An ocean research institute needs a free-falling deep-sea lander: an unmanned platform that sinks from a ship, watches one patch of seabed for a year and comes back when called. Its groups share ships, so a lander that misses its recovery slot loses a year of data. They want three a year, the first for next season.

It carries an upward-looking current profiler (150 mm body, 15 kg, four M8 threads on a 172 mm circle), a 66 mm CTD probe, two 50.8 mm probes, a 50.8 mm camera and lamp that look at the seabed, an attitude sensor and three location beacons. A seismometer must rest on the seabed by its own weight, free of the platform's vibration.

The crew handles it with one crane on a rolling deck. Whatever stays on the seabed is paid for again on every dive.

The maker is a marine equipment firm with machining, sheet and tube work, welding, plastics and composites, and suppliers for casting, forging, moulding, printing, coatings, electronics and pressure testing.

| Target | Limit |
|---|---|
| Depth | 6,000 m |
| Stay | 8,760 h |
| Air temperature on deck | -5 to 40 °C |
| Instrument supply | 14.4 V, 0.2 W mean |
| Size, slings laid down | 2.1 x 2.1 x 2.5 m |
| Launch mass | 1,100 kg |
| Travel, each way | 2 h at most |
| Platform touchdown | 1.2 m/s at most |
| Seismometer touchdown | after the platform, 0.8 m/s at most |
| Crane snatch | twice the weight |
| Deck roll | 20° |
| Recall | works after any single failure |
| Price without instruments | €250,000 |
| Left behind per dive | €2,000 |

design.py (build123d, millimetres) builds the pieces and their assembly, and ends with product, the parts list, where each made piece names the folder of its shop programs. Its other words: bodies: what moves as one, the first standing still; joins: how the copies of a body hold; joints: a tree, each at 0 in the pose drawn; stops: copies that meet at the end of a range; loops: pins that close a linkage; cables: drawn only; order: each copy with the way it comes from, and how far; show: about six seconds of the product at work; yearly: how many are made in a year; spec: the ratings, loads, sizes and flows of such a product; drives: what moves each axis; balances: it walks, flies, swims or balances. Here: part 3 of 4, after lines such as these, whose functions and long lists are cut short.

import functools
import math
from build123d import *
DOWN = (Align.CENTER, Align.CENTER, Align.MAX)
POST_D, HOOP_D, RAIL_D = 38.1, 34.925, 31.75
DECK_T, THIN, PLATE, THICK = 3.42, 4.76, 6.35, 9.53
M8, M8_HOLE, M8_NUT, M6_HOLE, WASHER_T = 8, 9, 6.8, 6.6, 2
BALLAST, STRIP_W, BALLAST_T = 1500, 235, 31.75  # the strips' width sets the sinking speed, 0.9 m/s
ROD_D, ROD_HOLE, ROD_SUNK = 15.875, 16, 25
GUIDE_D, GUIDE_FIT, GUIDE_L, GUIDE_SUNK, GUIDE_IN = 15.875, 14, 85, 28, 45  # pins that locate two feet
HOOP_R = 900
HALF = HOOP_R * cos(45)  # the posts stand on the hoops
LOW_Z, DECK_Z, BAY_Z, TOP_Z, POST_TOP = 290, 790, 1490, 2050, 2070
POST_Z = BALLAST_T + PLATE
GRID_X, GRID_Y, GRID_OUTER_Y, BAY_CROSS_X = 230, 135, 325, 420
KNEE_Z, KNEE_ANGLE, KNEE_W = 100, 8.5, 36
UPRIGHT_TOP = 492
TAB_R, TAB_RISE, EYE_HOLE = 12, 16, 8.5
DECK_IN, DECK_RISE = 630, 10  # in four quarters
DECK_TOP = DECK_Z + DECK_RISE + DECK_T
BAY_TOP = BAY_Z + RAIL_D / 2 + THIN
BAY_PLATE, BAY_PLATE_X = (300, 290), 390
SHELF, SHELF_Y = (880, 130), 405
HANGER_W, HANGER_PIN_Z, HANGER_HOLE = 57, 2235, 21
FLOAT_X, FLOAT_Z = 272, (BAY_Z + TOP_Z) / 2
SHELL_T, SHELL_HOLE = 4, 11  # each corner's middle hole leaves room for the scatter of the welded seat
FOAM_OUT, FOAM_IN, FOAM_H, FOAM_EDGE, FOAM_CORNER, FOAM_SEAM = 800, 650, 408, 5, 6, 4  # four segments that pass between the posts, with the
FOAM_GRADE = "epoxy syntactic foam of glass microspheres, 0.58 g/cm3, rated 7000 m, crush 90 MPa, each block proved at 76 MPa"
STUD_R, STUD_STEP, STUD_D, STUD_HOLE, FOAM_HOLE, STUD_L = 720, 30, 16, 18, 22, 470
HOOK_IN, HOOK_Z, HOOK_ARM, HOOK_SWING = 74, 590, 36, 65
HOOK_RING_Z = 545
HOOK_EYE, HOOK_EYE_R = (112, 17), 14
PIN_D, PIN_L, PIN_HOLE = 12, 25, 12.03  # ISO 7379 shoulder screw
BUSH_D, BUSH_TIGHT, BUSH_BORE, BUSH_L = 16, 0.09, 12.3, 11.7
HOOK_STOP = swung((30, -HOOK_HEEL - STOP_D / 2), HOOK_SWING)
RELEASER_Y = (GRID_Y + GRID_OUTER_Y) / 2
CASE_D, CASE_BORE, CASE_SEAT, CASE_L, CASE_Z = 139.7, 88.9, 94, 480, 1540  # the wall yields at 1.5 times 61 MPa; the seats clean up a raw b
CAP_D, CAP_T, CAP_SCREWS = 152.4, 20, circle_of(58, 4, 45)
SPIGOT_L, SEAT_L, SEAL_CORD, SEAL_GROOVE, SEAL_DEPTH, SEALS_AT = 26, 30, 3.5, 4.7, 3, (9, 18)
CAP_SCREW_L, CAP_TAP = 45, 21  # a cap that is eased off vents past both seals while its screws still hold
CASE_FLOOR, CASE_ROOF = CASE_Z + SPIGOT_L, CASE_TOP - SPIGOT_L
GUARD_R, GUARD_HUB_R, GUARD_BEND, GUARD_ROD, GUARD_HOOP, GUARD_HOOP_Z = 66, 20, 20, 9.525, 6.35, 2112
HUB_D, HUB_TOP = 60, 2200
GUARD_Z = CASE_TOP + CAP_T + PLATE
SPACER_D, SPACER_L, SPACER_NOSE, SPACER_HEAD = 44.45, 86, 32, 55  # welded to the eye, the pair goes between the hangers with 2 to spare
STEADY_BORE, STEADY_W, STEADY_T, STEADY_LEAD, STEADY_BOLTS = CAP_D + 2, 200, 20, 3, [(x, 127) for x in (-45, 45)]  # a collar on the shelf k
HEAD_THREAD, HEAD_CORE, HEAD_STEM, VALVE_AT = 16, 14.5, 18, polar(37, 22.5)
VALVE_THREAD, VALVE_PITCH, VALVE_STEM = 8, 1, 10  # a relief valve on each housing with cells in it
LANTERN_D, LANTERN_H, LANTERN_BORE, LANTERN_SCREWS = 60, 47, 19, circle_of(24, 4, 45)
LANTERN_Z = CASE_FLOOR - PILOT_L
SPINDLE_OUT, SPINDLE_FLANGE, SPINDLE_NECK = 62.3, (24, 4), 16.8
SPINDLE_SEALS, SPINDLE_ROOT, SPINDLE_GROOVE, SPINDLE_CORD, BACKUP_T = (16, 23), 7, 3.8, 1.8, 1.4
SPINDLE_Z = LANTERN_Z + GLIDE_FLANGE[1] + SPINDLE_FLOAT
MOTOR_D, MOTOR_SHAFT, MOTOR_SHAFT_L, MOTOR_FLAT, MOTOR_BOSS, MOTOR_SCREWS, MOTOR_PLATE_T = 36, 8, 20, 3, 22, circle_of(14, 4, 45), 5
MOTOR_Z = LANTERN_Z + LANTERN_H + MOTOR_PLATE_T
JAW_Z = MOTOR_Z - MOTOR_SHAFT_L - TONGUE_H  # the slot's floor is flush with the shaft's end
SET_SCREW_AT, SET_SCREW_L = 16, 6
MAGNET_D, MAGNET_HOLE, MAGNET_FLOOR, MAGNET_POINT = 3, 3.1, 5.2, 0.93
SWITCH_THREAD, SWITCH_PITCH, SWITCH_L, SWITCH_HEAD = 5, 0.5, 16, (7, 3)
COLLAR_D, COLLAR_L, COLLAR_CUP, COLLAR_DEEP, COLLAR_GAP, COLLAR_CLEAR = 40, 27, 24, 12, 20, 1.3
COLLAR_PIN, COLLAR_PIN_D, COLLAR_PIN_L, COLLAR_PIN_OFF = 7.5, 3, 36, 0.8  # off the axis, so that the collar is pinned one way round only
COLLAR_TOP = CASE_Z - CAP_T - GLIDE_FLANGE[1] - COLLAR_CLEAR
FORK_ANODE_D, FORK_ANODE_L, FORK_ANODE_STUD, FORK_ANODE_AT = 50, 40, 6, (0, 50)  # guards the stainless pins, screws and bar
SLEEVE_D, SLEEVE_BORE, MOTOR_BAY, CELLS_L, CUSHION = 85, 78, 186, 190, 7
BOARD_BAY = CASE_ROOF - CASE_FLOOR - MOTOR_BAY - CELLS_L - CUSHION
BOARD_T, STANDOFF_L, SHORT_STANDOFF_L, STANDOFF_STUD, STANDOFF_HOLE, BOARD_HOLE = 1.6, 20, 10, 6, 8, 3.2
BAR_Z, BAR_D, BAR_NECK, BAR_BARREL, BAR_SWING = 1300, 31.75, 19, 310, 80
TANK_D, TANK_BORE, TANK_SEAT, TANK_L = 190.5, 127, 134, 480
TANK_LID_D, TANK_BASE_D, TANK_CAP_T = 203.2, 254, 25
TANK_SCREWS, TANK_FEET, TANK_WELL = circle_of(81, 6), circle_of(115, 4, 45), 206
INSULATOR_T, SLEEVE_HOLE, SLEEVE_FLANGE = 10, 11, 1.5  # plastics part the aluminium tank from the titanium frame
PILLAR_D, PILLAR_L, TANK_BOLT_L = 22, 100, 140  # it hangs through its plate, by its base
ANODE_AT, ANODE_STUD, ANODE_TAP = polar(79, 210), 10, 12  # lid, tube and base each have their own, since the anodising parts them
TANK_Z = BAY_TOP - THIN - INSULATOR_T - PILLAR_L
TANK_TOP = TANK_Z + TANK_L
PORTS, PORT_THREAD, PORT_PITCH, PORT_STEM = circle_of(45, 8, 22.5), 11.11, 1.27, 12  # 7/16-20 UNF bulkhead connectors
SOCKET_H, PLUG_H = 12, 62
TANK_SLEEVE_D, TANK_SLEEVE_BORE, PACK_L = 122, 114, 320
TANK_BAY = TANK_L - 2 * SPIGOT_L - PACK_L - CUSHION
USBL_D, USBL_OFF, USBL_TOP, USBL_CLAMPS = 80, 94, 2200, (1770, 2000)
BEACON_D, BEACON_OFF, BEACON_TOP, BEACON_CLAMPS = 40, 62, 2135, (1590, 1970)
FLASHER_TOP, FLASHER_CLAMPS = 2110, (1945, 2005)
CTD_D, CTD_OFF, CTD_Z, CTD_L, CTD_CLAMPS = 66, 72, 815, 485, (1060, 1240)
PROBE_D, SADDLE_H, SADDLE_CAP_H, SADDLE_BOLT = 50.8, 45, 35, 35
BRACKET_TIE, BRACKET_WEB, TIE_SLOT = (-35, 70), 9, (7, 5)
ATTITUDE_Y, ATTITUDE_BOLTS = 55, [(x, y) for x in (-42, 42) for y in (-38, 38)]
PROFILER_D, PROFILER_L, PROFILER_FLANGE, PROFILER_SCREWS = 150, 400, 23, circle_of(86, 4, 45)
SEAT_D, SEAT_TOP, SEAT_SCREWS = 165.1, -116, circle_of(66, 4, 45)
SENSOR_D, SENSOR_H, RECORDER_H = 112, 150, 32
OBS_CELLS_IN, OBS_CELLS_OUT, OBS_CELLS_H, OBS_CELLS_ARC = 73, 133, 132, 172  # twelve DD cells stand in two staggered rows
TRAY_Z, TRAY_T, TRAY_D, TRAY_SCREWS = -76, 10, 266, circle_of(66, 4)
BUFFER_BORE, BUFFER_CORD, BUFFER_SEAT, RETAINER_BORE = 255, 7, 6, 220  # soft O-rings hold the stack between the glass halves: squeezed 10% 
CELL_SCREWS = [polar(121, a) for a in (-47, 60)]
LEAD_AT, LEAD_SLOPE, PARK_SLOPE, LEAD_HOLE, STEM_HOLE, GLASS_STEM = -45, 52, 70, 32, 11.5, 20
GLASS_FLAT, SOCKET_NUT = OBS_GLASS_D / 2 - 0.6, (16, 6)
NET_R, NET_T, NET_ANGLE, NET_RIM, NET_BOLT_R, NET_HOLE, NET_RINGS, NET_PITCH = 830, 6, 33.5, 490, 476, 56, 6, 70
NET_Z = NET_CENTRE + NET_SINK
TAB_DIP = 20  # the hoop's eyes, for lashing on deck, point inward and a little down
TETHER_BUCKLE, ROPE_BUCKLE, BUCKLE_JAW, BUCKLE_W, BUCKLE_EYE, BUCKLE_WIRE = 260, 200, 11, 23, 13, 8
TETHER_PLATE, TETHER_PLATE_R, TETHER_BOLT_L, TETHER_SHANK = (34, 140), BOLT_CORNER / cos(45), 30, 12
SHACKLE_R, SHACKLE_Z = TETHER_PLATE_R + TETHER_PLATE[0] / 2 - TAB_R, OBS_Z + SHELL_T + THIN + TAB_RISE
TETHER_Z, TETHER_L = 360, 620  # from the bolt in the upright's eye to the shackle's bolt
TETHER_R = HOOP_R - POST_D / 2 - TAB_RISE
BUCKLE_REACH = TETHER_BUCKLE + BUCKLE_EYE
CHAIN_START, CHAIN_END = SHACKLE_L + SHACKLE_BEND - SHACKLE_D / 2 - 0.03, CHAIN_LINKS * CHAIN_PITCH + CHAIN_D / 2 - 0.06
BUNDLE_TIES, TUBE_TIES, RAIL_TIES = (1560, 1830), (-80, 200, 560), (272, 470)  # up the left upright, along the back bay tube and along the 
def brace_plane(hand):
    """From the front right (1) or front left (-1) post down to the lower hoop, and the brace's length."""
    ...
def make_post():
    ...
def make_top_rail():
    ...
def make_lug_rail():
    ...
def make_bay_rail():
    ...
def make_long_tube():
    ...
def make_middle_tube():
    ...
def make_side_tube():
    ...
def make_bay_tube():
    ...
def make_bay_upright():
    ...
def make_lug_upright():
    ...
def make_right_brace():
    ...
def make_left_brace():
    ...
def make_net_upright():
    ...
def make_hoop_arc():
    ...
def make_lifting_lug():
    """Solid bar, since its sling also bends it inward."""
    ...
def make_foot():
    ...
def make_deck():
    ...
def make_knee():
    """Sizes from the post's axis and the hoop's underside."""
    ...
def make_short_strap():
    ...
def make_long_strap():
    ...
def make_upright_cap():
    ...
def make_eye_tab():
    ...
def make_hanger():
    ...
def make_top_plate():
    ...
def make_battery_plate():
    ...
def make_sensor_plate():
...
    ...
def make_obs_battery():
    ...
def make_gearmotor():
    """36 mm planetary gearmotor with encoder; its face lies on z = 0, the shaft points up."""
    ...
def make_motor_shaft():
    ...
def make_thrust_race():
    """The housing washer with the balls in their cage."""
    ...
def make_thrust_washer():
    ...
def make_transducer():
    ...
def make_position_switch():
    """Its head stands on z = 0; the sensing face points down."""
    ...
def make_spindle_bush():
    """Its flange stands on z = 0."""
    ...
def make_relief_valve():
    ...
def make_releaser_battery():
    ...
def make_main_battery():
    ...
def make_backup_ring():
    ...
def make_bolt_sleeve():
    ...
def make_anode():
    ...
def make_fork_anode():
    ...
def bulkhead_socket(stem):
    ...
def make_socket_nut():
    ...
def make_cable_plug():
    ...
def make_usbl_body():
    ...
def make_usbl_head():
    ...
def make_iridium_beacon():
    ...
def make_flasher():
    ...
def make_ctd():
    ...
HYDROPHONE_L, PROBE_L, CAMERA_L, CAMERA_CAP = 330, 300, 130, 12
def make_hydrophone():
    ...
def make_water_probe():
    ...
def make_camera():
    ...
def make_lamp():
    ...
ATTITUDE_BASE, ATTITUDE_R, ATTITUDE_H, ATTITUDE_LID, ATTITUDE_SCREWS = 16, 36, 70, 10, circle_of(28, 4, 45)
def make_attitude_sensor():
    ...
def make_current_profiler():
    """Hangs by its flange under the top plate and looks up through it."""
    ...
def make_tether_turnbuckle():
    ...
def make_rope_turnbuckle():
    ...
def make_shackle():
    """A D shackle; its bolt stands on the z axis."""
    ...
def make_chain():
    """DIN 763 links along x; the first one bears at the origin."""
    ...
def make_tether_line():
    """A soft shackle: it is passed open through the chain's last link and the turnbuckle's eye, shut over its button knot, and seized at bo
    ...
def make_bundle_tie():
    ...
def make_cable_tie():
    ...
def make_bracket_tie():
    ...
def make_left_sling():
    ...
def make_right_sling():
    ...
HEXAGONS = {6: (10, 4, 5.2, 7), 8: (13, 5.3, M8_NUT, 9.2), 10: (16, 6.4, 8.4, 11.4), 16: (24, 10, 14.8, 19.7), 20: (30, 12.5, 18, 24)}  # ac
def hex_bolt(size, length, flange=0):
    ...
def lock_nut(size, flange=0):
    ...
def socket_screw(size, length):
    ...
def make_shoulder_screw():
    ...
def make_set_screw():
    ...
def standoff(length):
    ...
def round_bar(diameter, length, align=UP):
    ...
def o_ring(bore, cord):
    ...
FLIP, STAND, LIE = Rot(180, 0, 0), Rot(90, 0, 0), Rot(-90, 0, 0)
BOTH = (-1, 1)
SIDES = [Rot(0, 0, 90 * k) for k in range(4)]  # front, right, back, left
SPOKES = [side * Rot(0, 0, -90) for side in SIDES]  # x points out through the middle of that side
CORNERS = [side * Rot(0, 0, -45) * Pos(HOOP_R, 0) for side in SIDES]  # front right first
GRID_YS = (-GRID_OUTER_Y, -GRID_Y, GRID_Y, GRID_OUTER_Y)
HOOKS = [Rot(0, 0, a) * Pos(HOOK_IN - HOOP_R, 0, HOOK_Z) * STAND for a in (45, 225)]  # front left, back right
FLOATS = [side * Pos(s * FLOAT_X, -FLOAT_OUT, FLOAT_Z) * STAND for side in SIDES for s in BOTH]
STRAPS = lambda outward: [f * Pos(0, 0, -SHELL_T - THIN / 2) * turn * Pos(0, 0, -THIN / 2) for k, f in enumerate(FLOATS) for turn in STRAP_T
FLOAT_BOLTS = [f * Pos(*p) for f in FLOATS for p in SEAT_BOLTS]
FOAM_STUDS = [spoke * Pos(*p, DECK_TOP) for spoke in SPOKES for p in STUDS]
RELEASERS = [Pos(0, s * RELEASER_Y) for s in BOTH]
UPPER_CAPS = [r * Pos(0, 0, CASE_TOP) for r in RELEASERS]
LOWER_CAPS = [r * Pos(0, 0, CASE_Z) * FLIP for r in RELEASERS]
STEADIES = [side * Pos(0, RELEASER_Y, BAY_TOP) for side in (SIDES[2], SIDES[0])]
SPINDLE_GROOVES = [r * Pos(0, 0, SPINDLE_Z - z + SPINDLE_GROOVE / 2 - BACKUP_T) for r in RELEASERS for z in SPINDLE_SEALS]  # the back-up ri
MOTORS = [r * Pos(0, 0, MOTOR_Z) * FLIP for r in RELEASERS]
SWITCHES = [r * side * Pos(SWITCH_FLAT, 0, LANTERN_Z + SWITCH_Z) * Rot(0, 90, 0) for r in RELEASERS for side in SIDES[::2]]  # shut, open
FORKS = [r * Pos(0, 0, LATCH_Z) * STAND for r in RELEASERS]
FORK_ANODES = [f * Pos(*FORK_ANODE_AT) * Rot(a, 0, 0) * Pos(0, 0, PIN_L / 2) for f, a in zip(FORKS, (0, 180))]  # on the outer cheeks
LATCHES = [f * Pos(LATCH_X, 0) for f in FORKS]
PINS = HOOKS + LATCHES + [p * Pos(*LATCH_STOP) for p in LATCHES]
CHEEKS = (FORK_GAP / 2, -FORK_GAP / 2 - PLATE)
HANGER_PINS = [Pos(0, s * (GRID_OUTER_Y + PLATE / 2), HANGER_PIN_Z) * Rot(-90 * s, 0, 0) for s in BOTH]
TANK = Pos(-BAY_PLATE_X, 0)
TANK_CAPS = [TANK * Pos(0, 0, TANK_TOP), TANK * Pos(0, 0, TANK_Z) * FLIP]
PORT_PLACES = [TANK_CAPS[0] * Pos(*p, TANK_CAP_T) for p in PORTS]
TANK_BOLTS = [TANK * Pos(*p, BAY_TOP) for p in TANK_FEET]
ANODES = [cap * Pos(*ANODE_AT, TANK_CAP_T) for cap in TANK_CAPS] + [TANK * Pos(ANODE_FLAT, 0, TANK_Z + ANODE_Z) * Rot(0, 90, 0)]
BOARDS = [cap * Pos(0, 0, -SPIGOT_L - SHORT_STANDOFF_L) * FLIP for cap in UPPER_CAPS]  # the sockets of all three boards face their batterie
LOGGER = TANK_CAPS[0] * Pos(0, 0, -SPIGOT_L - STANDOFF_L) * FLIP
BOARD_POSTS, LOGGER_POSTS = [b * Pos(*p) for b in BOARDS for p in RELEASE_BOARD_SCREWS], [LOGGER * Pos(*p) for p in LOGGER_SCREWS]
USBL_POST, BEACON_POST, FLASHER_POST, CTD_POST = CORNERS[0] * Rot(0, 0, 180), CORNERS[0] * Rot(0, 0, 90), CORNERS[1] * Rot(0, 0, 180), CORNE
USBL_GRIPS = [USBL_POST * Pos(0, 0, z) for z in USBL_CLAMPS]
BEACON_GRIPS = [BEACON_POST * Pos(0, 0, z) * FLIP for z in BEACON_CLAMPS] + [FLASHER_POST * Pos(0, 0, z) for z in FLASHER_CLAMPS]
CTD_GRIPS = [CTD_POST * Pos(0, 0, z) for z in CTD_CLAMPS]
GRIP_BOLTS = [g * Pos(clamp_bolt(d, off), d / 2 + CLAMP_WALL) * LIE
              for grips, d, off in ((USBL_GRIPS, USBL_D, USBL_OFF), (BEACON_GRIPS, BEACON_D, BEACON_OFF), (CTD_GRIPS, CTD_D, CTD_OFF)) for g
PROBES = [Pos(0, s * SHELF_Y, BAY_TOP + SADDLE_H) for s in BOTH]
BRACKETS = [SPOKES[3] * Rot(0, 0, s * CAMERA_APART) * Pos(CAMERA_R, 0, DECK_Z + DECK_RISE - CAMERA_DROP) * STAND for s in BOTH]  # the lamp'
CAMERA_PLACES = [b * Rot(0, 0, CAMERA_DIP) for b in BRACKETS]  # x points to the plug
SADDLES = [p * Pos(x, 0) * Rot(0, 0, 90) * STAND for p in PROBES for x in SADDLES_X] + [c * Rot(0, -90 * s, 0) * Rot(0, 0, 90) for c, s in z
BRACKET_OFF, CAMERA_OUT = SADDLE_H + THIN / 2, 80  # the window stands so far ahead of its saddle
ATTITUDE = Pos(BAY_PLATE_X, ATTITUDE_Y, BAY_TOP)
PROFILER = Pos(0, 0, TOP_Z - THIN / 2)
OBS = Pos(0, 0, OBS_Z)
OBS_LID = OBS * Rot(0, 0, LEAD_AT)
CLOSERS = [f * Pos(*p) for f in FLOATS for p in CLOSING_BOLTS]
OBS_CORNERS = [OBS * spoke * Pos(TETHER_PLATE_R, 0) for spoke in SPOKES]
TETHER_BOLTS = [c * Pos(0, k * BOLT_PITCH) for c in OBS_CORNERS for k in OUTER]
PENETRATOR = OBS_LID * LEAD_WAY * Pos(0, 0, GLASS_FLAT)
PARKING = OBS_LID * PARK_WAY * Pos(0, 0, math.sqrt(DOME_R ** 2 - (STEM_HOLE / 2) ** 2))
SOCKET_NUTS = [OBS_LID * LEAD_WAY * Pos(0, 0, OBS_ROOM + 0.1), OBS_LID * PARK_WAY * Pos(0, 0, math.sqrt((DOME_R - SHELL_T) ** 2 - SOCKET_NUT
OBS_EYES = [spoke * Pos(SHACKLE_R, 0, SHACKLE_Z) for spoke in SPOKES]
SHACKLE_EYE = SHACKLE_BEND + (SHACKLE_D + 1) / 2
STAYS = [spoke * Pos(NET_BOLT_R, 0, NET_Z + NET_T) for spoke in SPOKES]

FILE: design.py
def droop(own, rise):
    """The angle at which one end of a slack tether hangs: that stiff length of it, from an eye so far above the other."""
    span = TETHER_R - SHACKLE_R
    chord = math.hypot(span, rise)
    return math.degrees(math.atan2(rise, span) + math.acos((own ** 2 + chord ** 2 - (TETHER_L - own) ** 2) / (2 * own * chord)))


TETHER_EYES = [spoke * Pos(TETHER_R, 0, TETHER_Z) * Rot(0, 0, 180) for spoke in SPOKES]
TETHERS = [eye * Rot(0, droop(BUCKLE_REACH, TETHER_Z - SHACKLE_Z), 0) for eye in TETHER_EYES]
SHACKLES = [eye * Rot(0, droop(TETHER_L - BUCKLE_REACH, SHACKLE_Z - TETHER_Z), 0) for eye in OBS_EYES]
CHAINS = [s * Pos(CHAIN_START, 0) for s in SHACKLES]

HOOP_EYES = [spoke * Pos(HOOP_R, 0, LOW_Z) * Rot(0, 0, 180) * Rot(0, TAB_DIP, 0) * Pos(HOOP_D / 2 + TAB_RISE + 0.02, 0) for spoke in SPOKES]
LASHING = HOOP_EYES[0] * Rot(0, 90 - TAB_DIP, 0)
ROPE_RISE = math.degrees(math.atan2(BAR_Z + BAR_D / 2 - HOOK_Z - HOOK_EYE[1], HOOP_R - HOOK_IN - HOOK_EYE[0]))
ROPE_ENDS = [h * Pos(*HOOK_EYE) * Rot(0, 0, ROPE_RISE) * STAND for h in HOOKS]
JAWS = TETHERS + ROPE_ENDS + [LASHING]
TRAY_TOP = OBS * Pos(0, 0, TRAY_Z + TRAY_T)
STACK_ENDS = [OBS * Pos(0, 0, TRAY_Z), TRAY_TOP * Pos(0, 0, OBS_CELLS_H + TRAY_T) * FLIP]  # the outer faces of tray and retainer
SENSOR_TOP = OBS * Pos(0, 0, SEAT_TOP + SENSOR_H)


if __name__ == "__main__":
    long_strip, short_strip, ballast_rod, guide_pin, ring = make_ballast_long_strip(), make_ballast_short_strip(), make_ballast_rod(), make_guide_pin(), make_ring()
    post, foot, hoop_arc, top_rail, bay_rail = make_post(), make_foot(), make_hoop_arc(), make_top_rail(), make_bay_rail()
    long_tube, middle_tube, side_tube, bay_tube, bay_upright = make_long_tube(), make_middle_tube(), make_side_tube(), make_bay_tube(), make_bay_upright()
    right_brace, left_brace, net_upright, upright_cap, eye_tab, knee = make_right_brace(), make_left_brace(), make_net_upright(), make_upright_cap(), make_eye_tab(), make_knee()
    deck, short_strap, long_strap, hanger, lug, shelf = make_deck(), make_short_strap(), make_long_strap(), make_hanger(), make_lifting_lug(), make_instrument_shelf()
    hook_cheek, stop_pin, hook, bush, shoulder_screw = make_hook_cheek(), make_stop_pin(), make_hook(), make_pivot_bush(), make_shoulder_screw()
    outer_shell, inner_shell, glass_float, foam = make_outer_shell(), make_inner_shell(), make_glass_float(), make_foam_segment()
    thick_pad, thin_pad, float_pad, obs_pad = make_thick_pad(), make_thin_pad(), make_side_pad(), make_obs_side_pad()
    releaser_tube, upper_cap, lower_cap, end_ring, spacer = make_releaser_tube(), make_upper_cap(), make_lower_cap(), make_end_ring(), make_hanger_spacer()
    guard_rod, guard_hoop, guard_hub, releaser_eye, transducer = make_guard_rod(), make_guard_hoop(), make_guard_hub(), make_releaser_eye(), make_transducer()
    spindle, collar, thrust_housing, motor_plate, fork_cheek, latch = make_spindle(), make_release_collar(), make_thrust_housing(), make_motor_plate(), make_fork_cheek(), make_latch()
    gearmotor, motor_shaft, thrust_race, thrust_washer, set_screw = make_gearmotor(), make_motor_shaft(), make_thrust_race(), make_thrust_washer(), make_set_screw()
    motor_sleeve, board_sleeve, cushion, releaser_battery, release_board = make_motor_sleeve(), make_board_sleeve(), make_releaser_cushion(), make_releaser_battery(), make_release_board()
    spindle_bush, coupling_hub, steady, valve, lug_rail, lug_upright = make_spindle_bush(), make_coupling_hub(), make_releaser_steady(), make_relief_valve(), make_lug_rail(), make_lug_upright()
    socket, socket_nut, plug, long_standoff, short_standoff = bulkhead_socket(PORT_STEM), make_socket_nut(), make_cable_plug(), standoff(STANDOFF_L), standoff(SHORT_STANDOFF_L)
    anode, tank_pillar, bracket_tie, closing_bolt, closing_nut = make_anode(), make_tank_pillar(), make_bracket_tie(), hex_bolt(6, 20, flange=14), lock_nut(6, flange=14)
    usbl_clamp, beacon_clamp, ctd_clamp, saddle_half, camera_bracket = make_usbl_clamp(), make_beacon_clamp(), make_ctd_clamp(), make_saddle(), make_camera_bracket()
    usbl_cap, beacon_cap, ctd_cap, saddle_cap = make_usbl_clamp_cap(), make_beacon_clamp_cap(), make_ctd_clamp_cap(), make_saddle_cap()
    obs_battery, buffer_ring, tether_plate, tether_bolt = make_obs_battery(), o_ring(BUFFER_BORE, BUFFER_CORD), make_tether_plate(), hex_bolt(6, TETHER_BOLT_L)
    magnet, position_switch, fork_anode = round_bar(MAGNET_D, MAGNET_D), make_position_switch(), make_fork_anode()
    tether_buckle, rope_buckle, shackle, chain, stay = make_tether_turnbuckle(), make_rope_turnbuckle(), make_shackle(), make_chain(), make_net_stay()
    line, bundle_tie, single_tie, bolt_sleeve, washer = make_tether_line(), make_bundle_tie(), make_cable_tie(), make_bolt_sleeve(), plain_tube(24, 8.4, WASHER_T)
    flange_bolt, hanger_bolt, stud, stud_washer = hex_bolt(8, 25, flange=18), hex_bolt(20, 230), round_bar(STUD_D, STUD_L, DOWN), plain_tube(50, 17, 3)
    m8 = {length: hex_bolt(8, length) for length in (30, 35, 55, 70, TANK_BOLT_L)}
    nut = {size: lock_nut(size) for size in HEXAGONS}
    cap_screw, housing_screw, m5x16, m5x20 = socket_screw(8, CAP_SCREW_L), socket_screw(5, 60), socket_screw(5, 16), socket_screw(5, 20)
    m3x12, m3x8, collar_pin, backup_ring = socket_screw(3, 12), socket_screw(3, 8), round_bar(COLLAR_PIN_D + 0.04, COLLAR_PIN_L), make_backup_ring()
    case_seal, tank_seal, spindle_seal = o_ring(CASE_SEAT - 2 * SEAL_DEPTH, SEAL_CORD), o_ring(TANK_SEAT - 2 * SEAL_DEPTH, SEAL_CORD), o_ring(SPINDLE_ROOT, SPINDLE_CORD)

    assembly = Compound(children=[
        *[Rot(0, 0, a) * long_strip for a in (180, 0)],  # Ballast long strip
        *[Pos(0, s * (BALLAST - STRIP_W) / 2) * short_strip for s in BOTH],  # Ballast short strip
        *[h * Pos(HOOK_ARM, BALLAST_T - ROD_SUNK - HOOK_Z) * LIE * ballast_rod for h in HOOKS],  # Ballast rod
        *[h * Pos(HOOK_ARM, HOOK_RING_Z - HOOK_Z) * Rot(0, 90, 0) * ring for h in HOOKS],  # Ballast ring
        *[CORNERS[k] * Pos(-GUIDE_IN, 0, BALLAST_T - GUIDE_SUNK) * guide_pin for k in (2, 0)],  # Guide pin
        *[c * Pos(0, 0, POST_Z) * Rot(0, -90, 0) * post for c in CORNERS],  # Post
        *[c * Pos(0, 0, BALLAST_T) * foot for c in CORNERS],  # Foot
        *[s * Rot(0, 0, -135) * Pos(0, 0, z) * hoop_arc for z in (LOW_Z, DECK_Z, BAY_Z) for s in SIDES],  # Hoop arc
        *[s * Pos(0, -HALF, TOP_Z) * top_rail for s in SIDES[::2]],  # Top rail
        *[s * Pos(0, -HALF, TOP_Z) * lug_rail for s in SIDES[1::2]],  # Lug rail
        *[s * Pos(0, -HALF, BAY_Z) * bay_rail for s in SIDES],  # Bay rail
        *[Pos(s * GRID_X, 0, TOP_Z) * Rot(0, 0, 90) * long_tube for s in BOTH],  # Long tube
        *[Pos(0, s * GRID_Y, BAY_Z) * long_tube for s in BOTH],  # Long tube
        *[Pos(0, y, TOP_Z) * middle_tube for y in GRID_YS],  # Middle tube
        *[Pos(a * (HALF + GRID_X) / 2, b * GRID_Y, TOP_Z) * side_tube for a in BOTH for b in BOTH],  # Side tube
        *[Pos(a * BAY_CROSS_X, b * (HALF + GRID_Y) / 2, BAY_Z) * Rot(0, 0, 90) * bay_tube for b in BOTH for a in BOTH],  # Bay tube
        *[s * Pos(0, -HALF, FLOAT_Z) * Rot(0, 0, 90) * Rot(0, 90, 0) * bay_upright for s in SIDES[::2]],  # Bay upright
        *[s * Pos(0, -HALF, FLOAT_Z) * Rot(0, 0, 90) * Rot(0, 90, 0) * lug_upright for s in SIDES[1::2]],  # Lug upright
        *[s * brace_plane(1)[0].location * right_brace for s in SIDES],  # Right brace
        *[s * brace_plane(-1)[0].location * left_brace for s in SIDES],  # Left brace
        *[c * Rot(0, 0, s * (90 + KNEE_ANGLE / 2)) * Pos(0, 0, LOW_Z - HOOP_D / 2) * STAND * Pos(0, 0, -PLATE / 2) * knee for c in CORNERS for s in BOTH],  # Knee
        *[s * Pos(HOOP_R, 0, LOW_Z) * Rot(0, -90, 0) * net_upright for s in SPOKES],  # Net upright
        *[s * Pos(HOOP_R, 0, UPRIGHT_TOP) * upright_cap for s in SPOKES],  # Upright cap
        *[c * Pos(0, 0, POST_TOP) * upright_cap for c in CORNERS],  # Upright cap
        *[s * Pos(HOOP_R, 0, UPRIGHT_TOP + THIN + TAB_RISE) * STAND * Pos(0, 0, -PLATE / 2) * eye_tab for s in SPOKES],  # Eye tab
        *[e * STAND * Rot(0, 0, -90) * Pos(0, 0, -PLATE / 2) * eye_tab for e in HOOP_EYES + TETHER_EYES],  # Eye tab
        *[s * Pos(0, 0, DECK_Z + DECK_RISE) * deck for s in SPOKES],  # Deck
        *[p * short_strap for p in STRAPS(-1)],  # Short strap
        *[p * long_strap for p in STRAPS(1)],  # Long strap
        *[Pos(0, y, HANGER_PIN_Z) * STAND * Pos(0, 0, -PLATE / 2) * hanger for y in GRID_YS],  # Hanger
        *[Pos(s * HALF, 0, TOP_Z) * Rot(0, 0, 90) * lug for s in BOTH],  # Lifting lug
        PROFILER * make_top_plate(),  # Top plate-1
        TANK * Pos(0, 0, BAY_TOP - THIN) * make_battery_plate(),  # Battery plate-1
        Pos(BAY_PLATE_X, 0, BAY_TOP - THIN) * make_sensor_plate(),  # Sensor plate-1
        *[s * Pos(0, SHELF_Y - RELEASER_Y, -THIN) * shelf for s in STEADIES],  # Instrument shelf
        *[h * Pos(0, 0, z) * hook_cheek for h in HOOKS for z in CHEEKS],  # Hook cheek
        *[h * Pos(*HOOK_STOP, -PIN_L / 2) * stop_pin for h in HOOKS],  # Stop pin
        *[h * Pos(0, 0, -THICK / 2) * hook for h in HOOKS],  # Hook
        *[p * Pos(0, 0, -BUSH_L / 2) * bush for p in HOOKS + LATCHES],  # Pivot bush
        *[p * Pos(0, 0, PIN_L / 2) * shoulder_screw for p in PINS],  # Shoulder screw
        *[p * Pos(0, 0, -PIN_L / 2) * FLIP * nut[10] for p in PINS],  # Pin nut
        *[s * Pos(0, 0, DECK_TOP) * foam for s in SPOKES],  # Foam segment
        *[p * Pos(0, 0, STUD_L - 27) * stud for p in FOAM_STUDS],  # Foam stud
        *[p * Pos(0, 0, FOAM_H) * stud_washer for p in FOAM_STUDS],  # Foam washer
        *[p * Pos(0, 0, FOAM_H + 3) * nut[16] for p in FOAM_STUDS],  # Foam nut
        *[p * Pos(0, 0, -DECK_T) * FLIP * nut[16] for p in FOAM_STUDS],  # Foam nut
        *[f * outer_shell for f in FLOATS],  # Outer shell
        *[f * FLIP * inner_shell for f in FLOATS],  # Inner shell
        *[f * glass_float for f in FLOATS],  # Glass float
        *[f * thick_pad for f in FLOATS],  # Thick pad
        *[f * FLIP * thin_pad for f in FLOATS],  # Thin pad
        *[f * s * float_pad for f in FLOATS for s in SIDES],  # Side pad
        *[p * Pos(0, 0, SHELL_T) * closing_bolt for p in CLOSERS],  # Closing bolt
        *[p * Pos(0, 0, -SHELL_T) * FLIP * closing_nut for p in CLOSERS],  # Closing nut
        *[p * Pos(0, 0, SHELL_T) * washer for p in FLOAT_BOLTS],  # Shell washer
        *[p * Pos(0, 0, SHELL_T + WASHER_T) * m8[30] for p in FLOAT_BOLTS],  # Shell bolt
        *[p * Pos(0, 0, -SHELL_T - THIN) * FLIP * nut[8] for p in FLOAT_BOLTS],  # Shell nut
        *[r * Pos(0, 0, CASE_Z) * releaser_tube for r in RELEASERS],  # Releaser tube
        *[c * upper_cap for c in UPPER_CAPS],  # Upper cap
        *[c * lower_cap for c in LOWER_CAPS],  # Lower cap
        *[c * Pos(0, 0, -z) * case_seal for c in UPPER_CAPS + LOWER_CAPS for z in SEALS_AT],  # Releaser O-ring
        *[c * Pos(0, 0, CAP_T) * end_ring for c in UPPER_CAPS + LOWER_CAPS],  # End ring
        *[c * Pos(*p, CAP_T + PLATE) * cap_screw for c in UPPER_CAPS + LOWER_CAPS for p in CAP_SCREWS],  # Cap screw
        *[c * Pos(*p, TANK_CAP_T) * cap_screw for c in TANK_CAPS for p in TANK_SCREWS],  # Cap screw
        *[r * s * Pos(GUARD_R, 0, GUARD_Z) * guard_rod for r in RELEASERS for s in SIDES],  # Guard rod
        *[r * Pos(0, 0, GUARD_HOOP_Z) * guard_hoop for r in RELEASERS],  # Guard hoop
        *[r * Pos(0, 0, HUB_TOP - THICK) * guard_hub for r in RELEASERS],  # Guard hub
        *[r * Pos(0, 0, HANGER_PIN_Z) * STAND * Pos(0, 0, -THICK / 2) * releaser_eye for r in RELEASERS],  # Releaser eye
        *[r * Pos(0, s * (SPACER_L + THICK / 2), HANGER_PIN_Z) * Rot(90 * s, 0, 0) * spacer for r in RELEASERS for s in BOTH],  # Hanger spacer
        *[p * hanger_bolt for p in HANGER_PINS],  # Hanger bolt
        *[p * Pos(0, 0, GRID_Y - GRID_OUTER_Y - PLATE) * FLIP * nut[20] for p in HANGER_PINS],  # Hanger nut
        *[s * steady for s in STEADIES],  # Releaser steady
        *[c * Pos(0, 0, CAP_T) * transducer for c in UPPER_CAPS],  # Transducer
        *[c * Pos(*VALVE_AT, CAP_T) * valve for c in UPPER_CAPS],  # Relief valve
        TANK_CAPS[0] * Pos(0, 0, TANK_CAP_T) * valve,  # Relief valve-3
        *[c * end * spindle_bush for c in LOWER_CAPS for end in (Pos(0, 0, CAP_WELL) * FLIP, Pos(0, 0, CAP_T))],  # Spindle bush
        *[r * Pos(0, 0, SPINDLE_Z) * spindle for r in RELEASERS],  # Spindle
        *[g * Pos(0, 0, -SPINDLE_CORD / 2) * spindle_seal for g in SPINDLE_GROOVES],  # Spindle O-ring
        *[g * backup_ring for g in SPINDLE_GROOVES],  # Backup ring
        *[r * Pos(0, 0, COLLAR_TOP - COLLAR_L) * collar for r in RELEASERS],  # Release collar
        *[r * Pos(COLLAR_PIN_OFF, COLLAR_PIN_L / 2, COLLAR_TOP - COLLAR_PIN) * STAND * collar_pin for r in RELEASERS],  # Collar pin
        *[r * Pos(MAGNET_FLOOR, 0, SPINDLE_Z + SPINDLE_MAGNET) * Rot(0, 90, 0) * magnet for r in RELEASERS],  # Spindle magnet
        *[s * position_switch for s in SWITCHES],  # Position switch
        *[r * Pos(0, 0, JAW_Z) * coupling_hub for r in RELEASERS],  # Coupling hub
        *[r * Pos(0, 0, SPINDLE_Z + SPINDLE_FLANGE[1]) * thrust_washer for r in RELEASERS],  # Thrust bearing shaft washer
        *[r * Pos(0, 0, SPINDLE_Z + SPINDLE_FLANGE[1]) * thrust_race for r in RELEASERS],  # Thrust bearing housing washer
        *[r * Pos(0, 0, LANTERN_Z) * thrust_housing for r in RELEASERS],  # Thrust housing
        *[m * motor_plate for m in MOTORS],  # Motor plate
        *[m * gearmotor for m in MOTORS],  # Gearmotor
        *[m * motor_shaft for m in MOTORS],  # Gearmotor shaft
        *[m * Pos(*p, PLATE_TOP) * m3x12 for m in MOTORS for p in MOTOR_SCREWS],  # Motor screw
        *[r * Pos(*p, MOTOR_Z) * housing_screw for r in RELEASERS for p in LANTERN_SCREWS],  # Housing screw
        *[r * Pos(MOTOR_FLAT + SET_SCREW_L, 0, JAW_Z + SET_SCREW_AT) * Rot(0, 90, 0) * set_screw for r in RELEASERS],  # Set screw
        *[r * Pos(0, 0, CASE_FLOOR) * motor_sleeve for r in RELEASERS],  # Motor sleeve
        *[r * Pos(0, 0, CASE_FLOOR + MOTOR_BAY) * releaser_battery for r in RELEASERS],  # Releaser battery
        *[r * Pos(0, 0, CASE_FLOOR + MOTOR_BAY + CELLS_L) * cushion for r in RELEASERS],  # Releaser cushion
        *[r * Pos(0, 0, CASE_ROOF - BOARD_BAY) * board_sleeve for r in RELEASERS],  # Board sleeve
        *[b * release_board for b in BOARDS],  # Release board
        LOGGER * make_logger_board(),  # Logger board-1
        *[p * Pos(0, 0, -SHORT_STANDOFF_L) * short_standoff for p in BOARD_POSTS],  # Short standoff
        *[p * Pos(0, 0, -STANDOFF_L) * long_standoff for p in LOGGER_POSTS],  # Standoff
        *[p * Pos(0, 0, BOARD_T) * m3x8 for p in BOARD_POSTS + LOGGER_POSTS],  # Board screw
        *[f * Pos(0, 0, z) * fork_cheek for f in FORKS for z in CHEEKS],  # Fork cheek
        *[a * fork_anode for a in FORK_ANODES],  # Fork anode
        *[p * Pos(0, 0, -THICK / 2) * latch for p in LATCHES],  # Latch
        Pos(0, 0, BAR_Z) * STAND * make_connecting_bar(),  # Connecting bar-1
        *[r * Pos(0, 0, BAR_Z) * Rot(0, 90, 0) * ring for r in RELEASERS],  # Bar ring
        TANK * Pos(0, 0, TANK_Z) * make_tank_tube(),  # Tank tube-1
        TANK_CAPS[0] * make_tank_lid(),  # Tank lid-1
        TANK_CAPS[1] * make_tank_base(),  # Tank base-1
        *[c * Pos(0, 0, -z) * tank_seal for c in TANK_CAPS for z in SEALS_AT],  # Tank O-ring
        TANK * Pos(0, 0, TANK_Z + SPIGOT_L) * make_main_battery(),  # Main battery-1
        TANK * Pos(0, 0, TANK_Z + SPIGOT_L + PACK_L) * make_tank_cushion(),  # Tank cushion-1
        TANK * Pos(0, 0, TANK_TOP - SPIGOT_L - TANK_BAY) * make_tank_sleeve(),  # Tank sleeve-1
        *[p * socket for p in PORT_PLACES],  # Bulkhead socket
        *[p * Pos(0, 0, SOCKET_H) * plug for p in PORT_PLACES + [PENETRATOR, PARKING]],  # Cable plug
        *[a * anode for a in ANODES],  # Anode
        TANK * Pos(0, 0, TANK_Z + PILLAR_L) * make_tank_insulator(),  # Tank insulator-1
        *[TANK * Pos(*p, TANK_Z) * tank_pillar for p in TANK_FEET],  # Tank pillar
        *[p * bolt_sleeve for p in TANK_BOLTS],  # Bolt sleeve
        *[p * Pos(0, 0, SLEEVE_FLANGE) * washer for p in TANK_BOLTS],  # Tank washer
        *[p * Pos(0, 0, SLEEVE_FLANGE + WASHER_T) * m8[TANK_BOLT_L] for p in TANK_BOLTS],  # Tank bolt
        *[PROFILER * Pos(*p, THIN) * flange_bolt for p in PROFILER_SCREWS],  # Mounting bolt
        PROFILER * make_current_profiler(),  # Current profiler-1
        USBL_POST * Pos(USBL_OFF, 0, USBL_TOP) * make_usbl_body(),  # USBL beacon-1
        USBL_POST * Pos(USBL_OFF, 0, USBL_TOP) * make_usbl_head(),  # USBL head-1
        BEACON_POST * Pos(BEACON_OFF, 0, BEACON_TOP) * make_iridium_beacon(),  # Iridium beacon-1
        FLASHER_POST * Pos(BEACON_OFF, 0, FLASHER_TOP) * make_flasher(),  # Flasher-1
        CTD_POST * Pos(CTD_OFF, 0, CTD_Z) * make_ctd(),  # CTD-1
        *[g * FLIP * usbl_clamp for g in USBL_GRIPS],  # USBL clamp
        *[g * FLIP * beacon_clamp for g in BEACON_GRIPS],  # Beacon clamp
        *[g * FLIP * ctd_clamp for g in CTD_GRIPS],  # CTD clamp
        *[g * usbl_cap for g in USBL_GRIPS],  # USBL clamp cap
        *[g * beacon_cap for g in BEACON_GRIPS],  # Beacon clamp cap
        *[g * ctd_cap for g in CTD_GRIPS],  # CTD clamp cap
        *[g * m8[70] for g in GRIP_BOLTS[:2]],  # USBL clamp bolt
        *[g * m8[55] for g in GRIP_BOLTS[2:6]],  # Beacon clamp bolt
        *[g * m8[70] for g in GRIP_BOLTS[6:]],  # CTD clamp bolt
        PROBES[0] * Pos(PROBE_L / 2, 0) * Rot(0, -90, 0) * make_water_probe(),  # Turbidity probe-1
        PROBES[1] * Pos(HYDROPHONE_L / 2, 0) * Rot(0, -90, 0) * make_hydrophone(),  # Hydrophone-1
        CAMERA_PLACES[0] * Pos(-CAMERA_OUT, 0) * Rot(0, 90, 0) * make_lamp(),  # Lamp-1
        CAMERA_PLACES[1] * Pos(-CAMERA_OUT, 0) * Rot(0, 90, 0) * make_camera(),  # Camera-1
        *[b * Pos(0, 0, s * BRACKET_OFF - THIN / 2) * camera_bracket for b, s in zip(BRACKETS, BOTH)],  # Camera bracket
        *[s * FLIP * saddle_half for s in SADDLES],  # Saddle
        *[p * saddle_cap for p in SADDLES],  # Saddle cap
        *[p * Pos(s * SADDLE_BOLT, SADDLE_CAP_H) * LIE * m8[55] for p in SADDLES for s in BOTH],  # Saddle bolt
        *[p * Pos(s * SADDLE_BOLT, -SADDLE_H - THIN) * STAND * flange_bolt for p in SADDLES for s in BOTH],  # Mounting bolt
        *[s * Pos(*p, -THIN) * FLIP * flange_bolt for s in STEADIES for p in STEADY_BOLTS],  # Mounting bolt

        ATTITUDE * make_attitude_sensor(),  # Attitude sensor-1
        *[ATTITUDE * Pos(*p, ATTITUDE_BASE) * m8[35] for p in ATTITUDE_BOLTS],  # Sensor bolt
        *[ATTITUDE * Pos(*p, -THIN) * FLIP * nut[8] for p in ATTITUDE_BOLTS],  # Sensor nut
        Pos(0, 0, NET_Z) * make_limit_net(),  # Limit net-1
        *[s * stay for s in STAYS],  # Net stay
        *[s * Pos(0, 0, -NET_T) * FLIP * flange_bolt for s in STAYS],  # Net bolt
        *[s * Pos(0, 0, THIN) * nut[8] for s in STAYS],  # Net nut
        *[Pos(-HALF, 0, z) * Rot(0, 0, 90) * bundle_tie for z in BUNDLE_TIES],  # Bundle tie
        *[Pos(x, GRID_Y, BAY_Z) * Plane.YZ.location * single_tie for x in TUBE_TIES],  # Cable tie
        *[Pos(HALF, y, BAY_Z) * STAND * single_tie for y in RAIL_TIES],  # Cable tie
        *[b * Pos(*BRACKET_TIE, s * BRACKET_OFF) * Rot(0, -90 * s, 0) * Rot(0, 0, 90) * bracket_tie for b, s in zip(BRACKETS, BOTH)],  # Bracket tie
        OBS_LID * make_obs_shell(),  # OBS shell-1
        OBS_LID * FLIP * outer_shell,  # Outer shell-9
        PENETRATOR * bulkhead_socket(GLASS_STEM),  # Penetrator-1
        PARKING * socket,  # Parking socket-1
        *[p * FLIP * socket_nut for p in SOCKET_NUTS],  # Socket nut
        OBS * make_glass_cradle(),  # Glass cradle-1
        OBS * FLIP * make_obs_foot_pad(),  # OBS foot pad-1
        *[OBS * s * obs_pad for s in SIDES],  # OBS side pad
        OBS * make_ported_hemisphere(),  # Ported hemisphere-1
        OBS * FLIP * make_hemisphere(),  # Glass hemisphere-1
        OBS * make_seat_bed(),  # Seat bed-1
        OBS * make_sealing_tape(),  # Sealing tape-1
        OBS * make_sensor_seat(),  # Sensor seat-1
        OBS * Pos(0, 0, SEAT_TOP) * make_seismic_sensor(),  # Seismic sensor-1
        STACK_ENDS[0] * make_battery_tray(),  # Battery tray-1
        STACK_ENDS[1] * make_battery_retainer(),  # Battery retainer-1
        *[end * Pos(0, 0, BUFFER_SEAT - BUFFER_CORD / 2) * buffer_ring for end in STACK_ENDS],  # Buffer ring
        *[TRAY_TOP * Rot(0, 0, a) * obs_battery for a in (0, 180)],  # OBS battery
        SENSOR_TOP * make_recorder(),  # Recorder-1
        *[OBS * Pos(*p, SEAT_TOP + 6) * m5x16 for p in SEAT_SCREWS],  # Sensor screw
        *[SENSOR_TOP * Pos(x, 0, 6) * m5x16 for x in RECORDER_SCREWS],  # Sensor screw
        *[TRAY_TOP * Pos(*p) * m5x20 for p in TRAY_SCREWS],  # Tray screw
        *[end * Rot(0, 0, a) * Pos(*p) * FLIP * m5x20 for end in STACK_ENDS for a in (0, 180) for p in CELL_SCREWS],  # Tray screw
        *[c * Pos(0, 0, z) * tether_plate for z in (SHELL_T, -SHELL_T - THIN) for c in OBS_CORNERS],  # Tether plate
        *[e * STAND * Pos(0, 0, -PLATE / 2) * eye_tab for e in OBS_EYES],  # Eye tab
        *[p * Pos(0, 0, SHELL_T + THIN) * tether_bolt for p in TETHER_BOLTS],  # Tether bolt
        *[p * Pos(0, 0, -SHELL_T - THIN) * FLIP * closing_nut for p in TETHER_BOLTS],  # Closing nut
        *[s * STAND * shackle for s in SHACKLES],  # Shackle
        *[c * chain for c in CHAINS],  # Tether chain
        *[c * Pos(CHAIN_END, 0) * line for c in CHAINS],  # Tether line
        *[t * tether_buckle for t in TETHERS + [LASHING]],  # Tether turnbuckle
        *[r * rope_buckle for r in ROPE_ENDS],  # Rope turnbuckle
        *[j * Pos(0, BUCKLE_W / 2) * LIE * m8[35] for j in JAWS],  # Rigging bolt
        *[s * Pos(0, SHACKLE_EYE) * LIE * m8[35] for s in SHACKLES],  # Rigging bolt
        *[j * Pos(0, -BUCKLE_W / 2) * STAND * nut[8] for j in JAWS],  # Rigging nut
        *[s * Pos(0, -SHACKLE_EYE) * STAND * nut[8] for s in SHACKLES],  # Rigging nut
        make_left_sling(),  # Left sling-1
        make_right_sling(),  # Right sling-1
    ])


# ---------------------------------------------------------------- the product

TITANIUM, STAINLESS, STEEL, ALUMINIUM, ACETAL, RUBBER = "titanium grade 2", "stainless steel 316", "mild steel S235", "aluminium 6061-T6", "acetal (POM)", "rubber NBR"
HARD_ALUMINIUM, BRASS, FOAM = "aluminium 7075-T6", "brass C360", "foam"
GREY, ORANGE, BLACK = "#a4a8a8 metal", "#f4703f plastic", "#26282b plastic"


def made(material, finish, *names, **more):
    return {name: {"folder": name.lower().replace(" ", "_"), "material": material, "finish": finish, **more} for name in names}


def a4(standard, *names, **more):
    return {name: {"bought": standard, "material": STAINLESS, "finish": "stainless steel", **more} for name in names}


def unit(what, material, finish, grams, **more):
    return {"bought": what, "material": material, "finish": finish, "grams": grams, **more}


def thread(male, d, pitch, at, start, end):
    return {"male": male, "d": d, "pitch": pitch, "from": [*at, start], "to": [*at, end]}


def socket_threads(stem):
    return [thread(True, PORT_THREAD, PORT_PITCH, (0, 0), 0, -stem), thread(True, 16, 1.5, (0, 0), SOCKET_H, SOCKET_H + 20)]


def board_pillar(length, grams):
    return unit(f"brass board pillar M3 x {length} with {STANDOFF_STUD} mm stud, tapped {STANDOFF_HOLE} deep", "brass", "brass", grams,
                threads=[thread(True, 3, 0.5, (0, 0), 0, -STANDOFF_STUD), thread(False, 3, 0.5, (0, 0), length, length - STANDOFF_HOLE)])


def n(name, *numbers):
    return [f"{name}-{k}" for k in numbers]


def run(name, first, count):
    return n(name, *range(first, first + count))


GEARMOTOR, BEARING = "DC motor 24 V with 36 mm planetary gearbox and encoder, 3 N m at 60 rpm", "axial ball bearing 51103 (17 x 30 x 9), 21 kN static"
RING = "welded round ring 12.7 x 63, cold-drawn stainless A4, working load 1 t"
USBL, SLING = "USBL positioning beacon, 6000 m, with its own battery", "polyester round sling 3 t, 1.5 m"
PIECES = {
    **made(STEEL, "#34383d paint", "Ballast long strip", "Ballast short strip", "Guide pin"),
    # Rods and rings are stainless: plain steel that touches the titanium would be eaten through in a year
    **made(STAINLESS, "#34383d paint", "Ballast rod"),
    "Ballast ring": unit(RING, STAINLESS, "#34383d paint", 241),
    **made(TITANIUM, GREY, "Post", "Foot", "Hoop arc", "Top rail", "Bay rail", "Long tube", "Middle tube", "Side tube", "Bay tube", "Bay upright", "Right brace", "Left brace",
           "Knee", "Net upright", "Upright cap", "Eye tab", "Deck", "Short strap", "Long strap", "Hanger", "Lifting lug", "Top plate", "Battery plate", "Sensor plate",
           "Instrument shelf", "Hook cheek", "Stop pin", "Hook", "Net stay", "Hanger spacer", "Lug rail", "Lug upright", "Camera bracket", "Tether plate"),
    **made(TITANIUM, "#7f8488 metal", "Releaser tube", "Upper cap", "Lower cap", "End ring", "Guard rod", "Guard hoop", "Guard hub", "Releaser eye", "Spindle", "Fork cheek", "Latch"),
    **made(BRASS, "brass", "Coupling hub"),
    "Spindle bush": unit("flanged plain bearing 10 x 12 x 10, ISO 3547, PPS compound for use under water", "PPS-GF40", "grey plastic", 0.8),
    "Backup ring": unit("scarf-cut back-up ring 7 x 10 x 1.4, ISO 3601-4", "PTFE", "white plastic", 0.12, flexible=True),
    "Relief valve": unit("pressure relief and purge valve, opens outward at 0.7 bar, M8 x 1 with face seal, 6000 m", TITANIUM, GREY, 11,
                         threads=[thread(True, VALVE_THREAD, VALVE_PITCH, (0, 0), 0, -VALVE_STEM)]),
    **made(HARD_ALUMINIUM, "grey anodised aluminium", "Tank tube", "Tank lid", "Tank base"),
    "Anode": unit("zinc anode, 30 across flats x 20, M6 stud", "zinc", "zinc", 110, threads=[thread(True, 6, 1, (0, 0), 0, -ANODE_STUD)]),
    "Fork anode": unit("zinc anode 50 x 40, M6 stud", "zinc", "#6b5a58 metal", 555, threads=[thread(True, 6, 1, (0, 0), 0, -FORK_ANODE_STUD)]),
    "Spindle magnet": {"bought": f"MAGNET {MAGNET_D}x{MAGNET_D}"},
    "Position switch": unit("Hall-effect proximity sensor 5 V 2 mA, omnipolar, on at 30 mT, open collector, M5 x 0.5 x 16 with lead", "brass", "brass", 5,
                            threads=[thread(True, SWITCH_THREAD, SWITCH_PITCH, (0, 0), 0, -SWITCH_L)]),
    "Bolt sleeve": unit("flanged insulating sleeve for M8", "PA6", "white plastic", 0.7),
    **made(STAINLESS, "stainless steel", "Connecting bar"),
    "Bar ring": unit(RING, STAINLESS, "stainless steel", 241),
    **made(ALUMINIUM, "aluminium", "Thrust housing", "Motor plate", "Sensor seat"),
    **made(ACETAL, "white plastic", "Pivot bush", "Motor sleeve", "Board sleeve", "Tank sleeve", "Tank insulator", "Tank pillar", "Saddle", "Saddle cap", "Glass cradle", "Battery tray",
           "Battery retainer"),
    **made(ACETAL, BLACK, "USBL clamp", "Beacon clamp", "CTD clamp", "USBL clamp cap", "Beacon clamp cap", "CTD clamp cap", "Release collar", "Releaser steady"),
    **made(FOAM, "black rubber", "Releaser cushion", "Tank cushion"),  # neoprene sponge
    **made("HDPE", ORANGE, "Outer shell", "Inner shell", "OBS shell"),
    **made("HDPE", "#c9cbc8 plastic", "Limit net"),
    **made(FOAM, "#cfc63a plastic", "Foam segment", grade=FOAM_GRADE),
    **made("FR4", "green", "Release board", "Logger board"),
    "Glass float": unit("glass flotation sphere 432 x 14, evacuated and sealed, 6700 m", "glass", "clear", 17200),
    "Glass hemisphere": unit("glass instrument hemisphere 330 x 12, ground rim, 7000 m", "glass", "clear", 4250),
    "Ported hemisphere": unit("glass instrument hemisphere 330 x 12, ground rim, with vacuum port and penetrator hole, 7000 m", "glass", "clear", 4270),
    "Seat bed": unit("two-part addition-cure silicone adhesive, self-priming, cures through in a closed gap", "silicone", "white rubber", 38),
    "Sealing tape": unit("butyl sealing tape 50 mm", "rubber", "black rubber", 90),
    "Thick pad": unit("fibre float pad 100 x 100 x 60", "felt", "white felt", 180),
    "Thin pad": unit("fibre float pad 100 x 100 x 40", "felt", "white felt", 120),
    "Side pad": unit("fibre float pad 100 x 40 x 40", "felt", "white felt", 45),
    "OBS foot pad": unit("fibre float pad 140 x 140 x 115, 20 kPa at 10% squeeze", "felt", "white felt", 690),
    "OBS side pad": unit("fibre float pad 100 x 40 x 95", "felt", "white felt", 110),
    "Gearmotor": unit(GEARMOTOR, "steel and zinc", "steel", 409, threads=[thread(False, 3, 0.5, p, 0, -7) for p in MOTOR_SCREWS]),
    "Gearmotor shaft": unit(GEARMOTOR, "steel C45", "steel", 11),
    "Thrust bearing housing washer": unit(BEARING, "bearing steel 100Cr6", "ground steel", 15),
    "Thrust bearing shaft washer": unit(BEARING, "bearing steel 100Cr6", "ground steel", 9),
    "Transducer": unit("acoustic transducer 8-16 kHz, 22 nF, receives with -188 dB re 1 V/uPa, M16 x 1.5 stem with face seal", "rubber CR", "black rubber", 520, threads=[thread(True, HEAD_THREAD, 1.5, (0, 0), 0, -HEAD_STEM)]),
    "Releaser battery": unit("primary lithium battery pack 21.6 V 26 Ah 3.6 A, fused, with protection and thermistor", "cells in shrink sleeve", "blue plastic", 1450),  # 6 x 2 wound D cells
    "Main battery": unit("primary lithium battery pack 14.4 V 209 Ah 1.8 A, fused, with protection and thermistor", "cells in shrink sleeve", "blue plastic", 4900),  # 4 x 11 D cells, in five layers
    "OBS battery": unit("primary lithium battery pack 7.2 V 210 Ah, fused, with protection and thermistor", "cells in a case", "blue plastic", 2800,  # 2 x 6 DD cells
                        threads=[thread(False, 5, 0.8, p, 0, 14) for p in CELL_SCREWS] + [thread(False, 5, 0.8, (x, -y), OBS_CELLS_H, OBS_CELLS_H - 14) for x, y in CELL_SCREWS]),
    "Seismic sensor": unit("three-component seismometer in a self-levelling gimbal", "brass and aluminium", "black anodised aluminium", 5200,
                           threads=[thread(False, 5, 0.8, p, TRAY_Z - SEAT_TOP, TRAY_Z - SEAT_TOP - 10) for p in TRAY_SCREWS]
                           + [thread(False, 5, 0.8, (x, 0), SENSOR_H, SENSOR_H - 14) for x in RECORDER_SCREWS]),
    "Recorder": unit("four-channel seismic recorder 7.2 V 0.2 W", "aluminium", "aluminium", 350),
    "Bulkhead socket": unit("wet-mate bulkhead connector, 4 pins, keyed, 7/16-20 UNF with face seal, 60 MPa", TITANIUM, GREY, 45, threads=socket_threads(PORT_STEM)),
    "Penetrator": unit("wet-mate bulkhead connector for glass spheres, 4 pins, keyed, long 7/16-20 UNF stem with face seal, 60 MPa", TITANIUM, GREY, 48, threads=socket_threads(GLASS_STEM)),
    "Parking socket": unit("wet-mate dummy receptacle, unwired, 7/16-20 UNF, 60 MPa", TITANIUM, BLACK, 40, threads=socket_threads(PORT_STEM)),
    "Socket nut": unit("connector nut 7/16-20 UNF with nylon face", TITANIUM, GREY, 4, threads=[thread(False, PORT_THREAD, PORT_PITCH, (0, 0), 0, SOCKET_NUT[1])]),
    "Cable plug": unit("wet-mate cable plug, 4 pins, keyed, with locking sleeve", "rubber CR", "black rubber", 30, threads=[thread(False, 16, 1.5, (0, 0), 0, 20)]),
    "Current profiler": unit("acoustic current profiler 14 V 2 W, 6000 m", TITANIUM, BLACK, 15000, threads=[thread(False, 8, 1.25, p, 0, -PROFILER_FLANGE) for p in PROFILER_SCREWS]),
    "USBL beacon": unit(USBL, TITANIUM, "#8d8f7c metal", 4600),
    "USBL head": unit(USBL, "polyurethane", "#8e2f35 plastic", 700),
    "Iridium beacon": unit("Iridium satellite beacon, 6000 m, with its own battery", TITANIUM, "#4b4f54 metal", 2400),
    "Flasher": unit("xenon flash beacon, 6000 m, with its own battery", TITANIUM, "#4b4f54 metal", 1240),
    "CTD": unit("conductivity, temperature and depth probe 14 V 0.5 W, 6000 m", TITANIUM, GREY, 4500),
    "Hydrophone": unit("hydrophone with recorder 14 V 0.3 W, 6000 m", TITANIUM, GREY, 2500),
    "Turbidity probe": unit("turbidity and redox probe 14 V 0.3 W, 6000 m", TITANIUM, GREY, 2000),
    "Camera": unit("deep-sea camera 14 V 2 W with sapphire window, 6000 m", TITANIUM, GREY, 480),
    "Lamp": unit("deep-sea LED lamp 14 V 5 W with driver, 6000 m", TITANIUM, GREY, 430),
    "Attitude sensor": unit("attitude sensor 14 V 0.2 W on its base, 6000 m", TITANIUM, GREY, 1000),
    "Tether turnbuckle": unit("turnbuckle M10, jaw and eye, with lock nuts, stainless A4", STAINLESS, "stainless steel", 342),
    "Rope turnbuckle": unit("short turnbuckle M10, jaw and eye, with lock nuts, stainless A4", STAINLESS, "stainless steel", 282),
    "Shackle": unit("D shackle 7 mm, bolt type, stainless A4", STAINLESS, "stainless steel", 55),
    "Tether chain": unit("link chain DIN763 6 x 42, 4 links, stainless A4", STAINLESS, "stainless steel", 106),
    "Bundle tie": unit("black nylon tie for cables, 250 long", "PA6", BLACK, 1.3, flexible=True),
    "Cable tie": unit("black nylon tie for cables, 200 long", "PA6", BLACK, 1.1, flexible=True),
    "Bracket tie": unit("black nylon tie for cables, 120 long", "PA6", BLACK, 0.7, flexible=True),
    "Tether line": unit("soft shackle of braided HMPE cord, 6 mm body, 0.14 m shut, button knot and noose, breaks at 20 kN", "fabric", "#5d6f85 fabric", 10),
    "Left sling": unit(SLING, "fabric", "#e3e6cb fabric", 1650),
    "Right sling": unit(SLING, "fabric", "#e3e6cb fabric", 1650),
    # The seals are 90 Shore, against extrusion at 60 MPa
    "Releaser O-ring": {"bought": "ORING 88x3.5", "material": RUBBER},
    "Tank O-ring": {"bought": "ORING 128x3.5", "material": RUBBER},
    "Spindle O-ring": {"bought": "ORING 7x1.8", "material": RUBBER},
    "Buffer ring": {"bought": f"ORING {BUFFER_BORE}x{BUFFER_CORD}", "material": "silicone"},  # 50 Shore; it seals nothing
    # Screws that have no lock nut carry a locking patch, and those in titanium or aluminium an insulating paste
    **a4("hex flange bolt DIN6921 M8x25, stainless A4", "Mounting bolt", "Net bolt", grams=18, threads=[thread(True, 8, 1.25, (0, 0), 0, -25)]),
    **a4("hex flange bolt DIN6921 M6x20, stainless A4", "Closing bolt", grams=9, threads=[thread(True, 6, 1, (0, 0), 0, -20)]),
    **a4(f"hex bolt with plain shank ISO 4014 M6 x {TETHER_BOLT_L}, stainless A4", "Tether bolt", grams=9, threads=[thread(True, 6, 1, (0, 0), -TETHER_SHANK, -TETHER_BOLT_L)]),
    **a4("nylon-insert flange nut DIN6926 M6, stainless A4", "Closing nut", grams=4, threads=[thread(False, 6, 1, (0, 0), 0, HEXAGONS[6][3])]),
    **a4("shoulder screw 12 x 25, M10, ISO 7379, stainless A4", "Shoulder screw", grams=49, threads=[thread(True, 10, 1.5, (0, 0), -PIN_L, -PIN_L - 16)]),
    **a4("large washer ISO7093 M16, 50 x 3, stainless A4", "Foam washer", grams=41),
    **a4("ISO7040 M8", "Shell nut", "Sensor nut", "Rigging nut", "Net nut"),
    **a4("large washer ISO7093 M8, 24 x 2, stainless A4", "Shell washer", "Tank washer", grams=6),
    **a4("ISO7040 M10", "Pin nut"), **a4("ISO7040 M16", "Foam nut"), **a4("ISO7040 M20", "Hanger nut"),
    **a4(f"ROD M16x{STUD_L}", "Foam stud"), **a4("ISO4017 M20x230", "Hanger bolt"), **a4("ISO4017 M8x35", "Sensor bolt", "Rigging bolt"),
    **a4("ISO4017 M8x55", "Beacon clamp bolt", "Saddle bolt"), **a4("ISO4017 M8x70", "CTD clamp bolt", "USBL clamp bolt"),
    **a4("ISO4017 M8x30", "Shell bolt"), **a4(f"ISO4017 M8x{TANK_BOLT_L}", "Tank bolt"),
    **a4(f"ISO4762 M8x{CAP_SCREW_L}", "Cap screw"), **a4("ISO4762 M5x60", "Housing screw"), **a4("ISO4762 M5x16", "Sensor screw"), **a4("ISO4762 M5x20", "Tray screw"),
    **a4("ISO4762 M3x12", "Motor screw"), **a4("ISO4762 M3x8", "Board screw"), **a4(f"ISO4026 M4x{SET_SCREW_L}", "Set screw"),
    "Collar pin": unit("solid grooved pin ISO 8740 3 x 36, titanium", TITANIUM, GREY, 1.2),  # of the spindle's own metal, since it stands a year in wet crevices
    "Standoff": board_pillar(STANDOFF_L, 4.5),
    "Short standoff": board_pillar(SHORT_STANDOFF_L, 2.2),
}


def joined(how, firsts, seconds):
    return [[a, b, how] for a in firsts for b in seconds]


def welded(firsts, seconds):
    return joined("weld", firsts, seconds)  # titanium: TIG under argon; ballast: MIG


TOP_RAILS = ["Top rail-1", "Lug rail-1", "Top rail-2", "Lug rail-2"]  # front, right, back, left
UPRIGHTS = ["Bay upright-1", "Lug upright-1", "Bay upright-2", "Lug upright-2"]
JOINS = welded(n("Ballast long strip", 1, 2), n("Ballast short strip", 1, 2))
for k in range(4):
    side, right, left = k + 1, k + 1, (k - 1) % 4 + 1
    posts, rails = n("Post", left, right), [TOP_RAILS[k], f"Bay rail-{side}"]
    JOINS += welded(n("Hoop arc", side, side + 4, side + 8) + rails, posts)
    JOINS += welded(n("Bay rail", side), n("Hoop arc", side + 8))  # along the copes, so that the whole of each rail's end carries
    JOINS += welded([UPRIGHTS[k]], rails) + welded(n("Foot", right), n("Post", right))
    JOINS += welded(n("Right brace", side) + n("Knee", 2 * right - 1), n("Post", right) + n("Hoop arc", side))
    JOINS += welded(n("Left brace", side) + n("Knee", 2 * left), n("Post", left) + n("Hoop arc", side))
    JOINS += welded(n("Net upright", side) + n("Eye tab", side + 4), n("Hoop arc", side)) + welded(n("Upright cap", side), n("Net upright", side) + n("Eye tab", side))
    JOINS += welded(n("Deck", side), n("Hoop arc", side + 4)) + welded(n("Hanger", side), n("Middle tube", side)) + welded(n("Middle tube", side), n("Long tube", 1, 2))
    for j in range(4):
        JOINS += welded(n("Short strap", 4 * k + j + 1), [rails[j % 2], UPRIGHTS[k]]) + welded(n("Long strap", 4 * k + j + 1), [rails[j % 2], posts[j // 2]])
    JOINS += welded(n("Upright cap", side + 4), n("Post", right)) + welded(n("Eye tab", side + 8), n("Net upright", side)) + welded(n("Net stay", side), n("Deck", side))
    JOINS += joined("linked", n("Shackle", side), n("Tether chain", side)) + joined("linked", n("Tether chain", side), n("Tether line", side))
    JOINS += welded(n("Eye tab", side + 12), n("Tether plate", side))
JOINS += welded(n("Long tube", 1, 2), n("Top rail", 1, 2)) + welded(n("Long tube", 3, 4), n("Bay rail", 2, 4) + n("Battery plate", 1) + n("Sensor plate", 1))
JOINS += welded(n("Top plate", 1), n("Middle tube", 2, 3)) + welded(n("Camera bracket", 1, 2), n("Deck", 4))
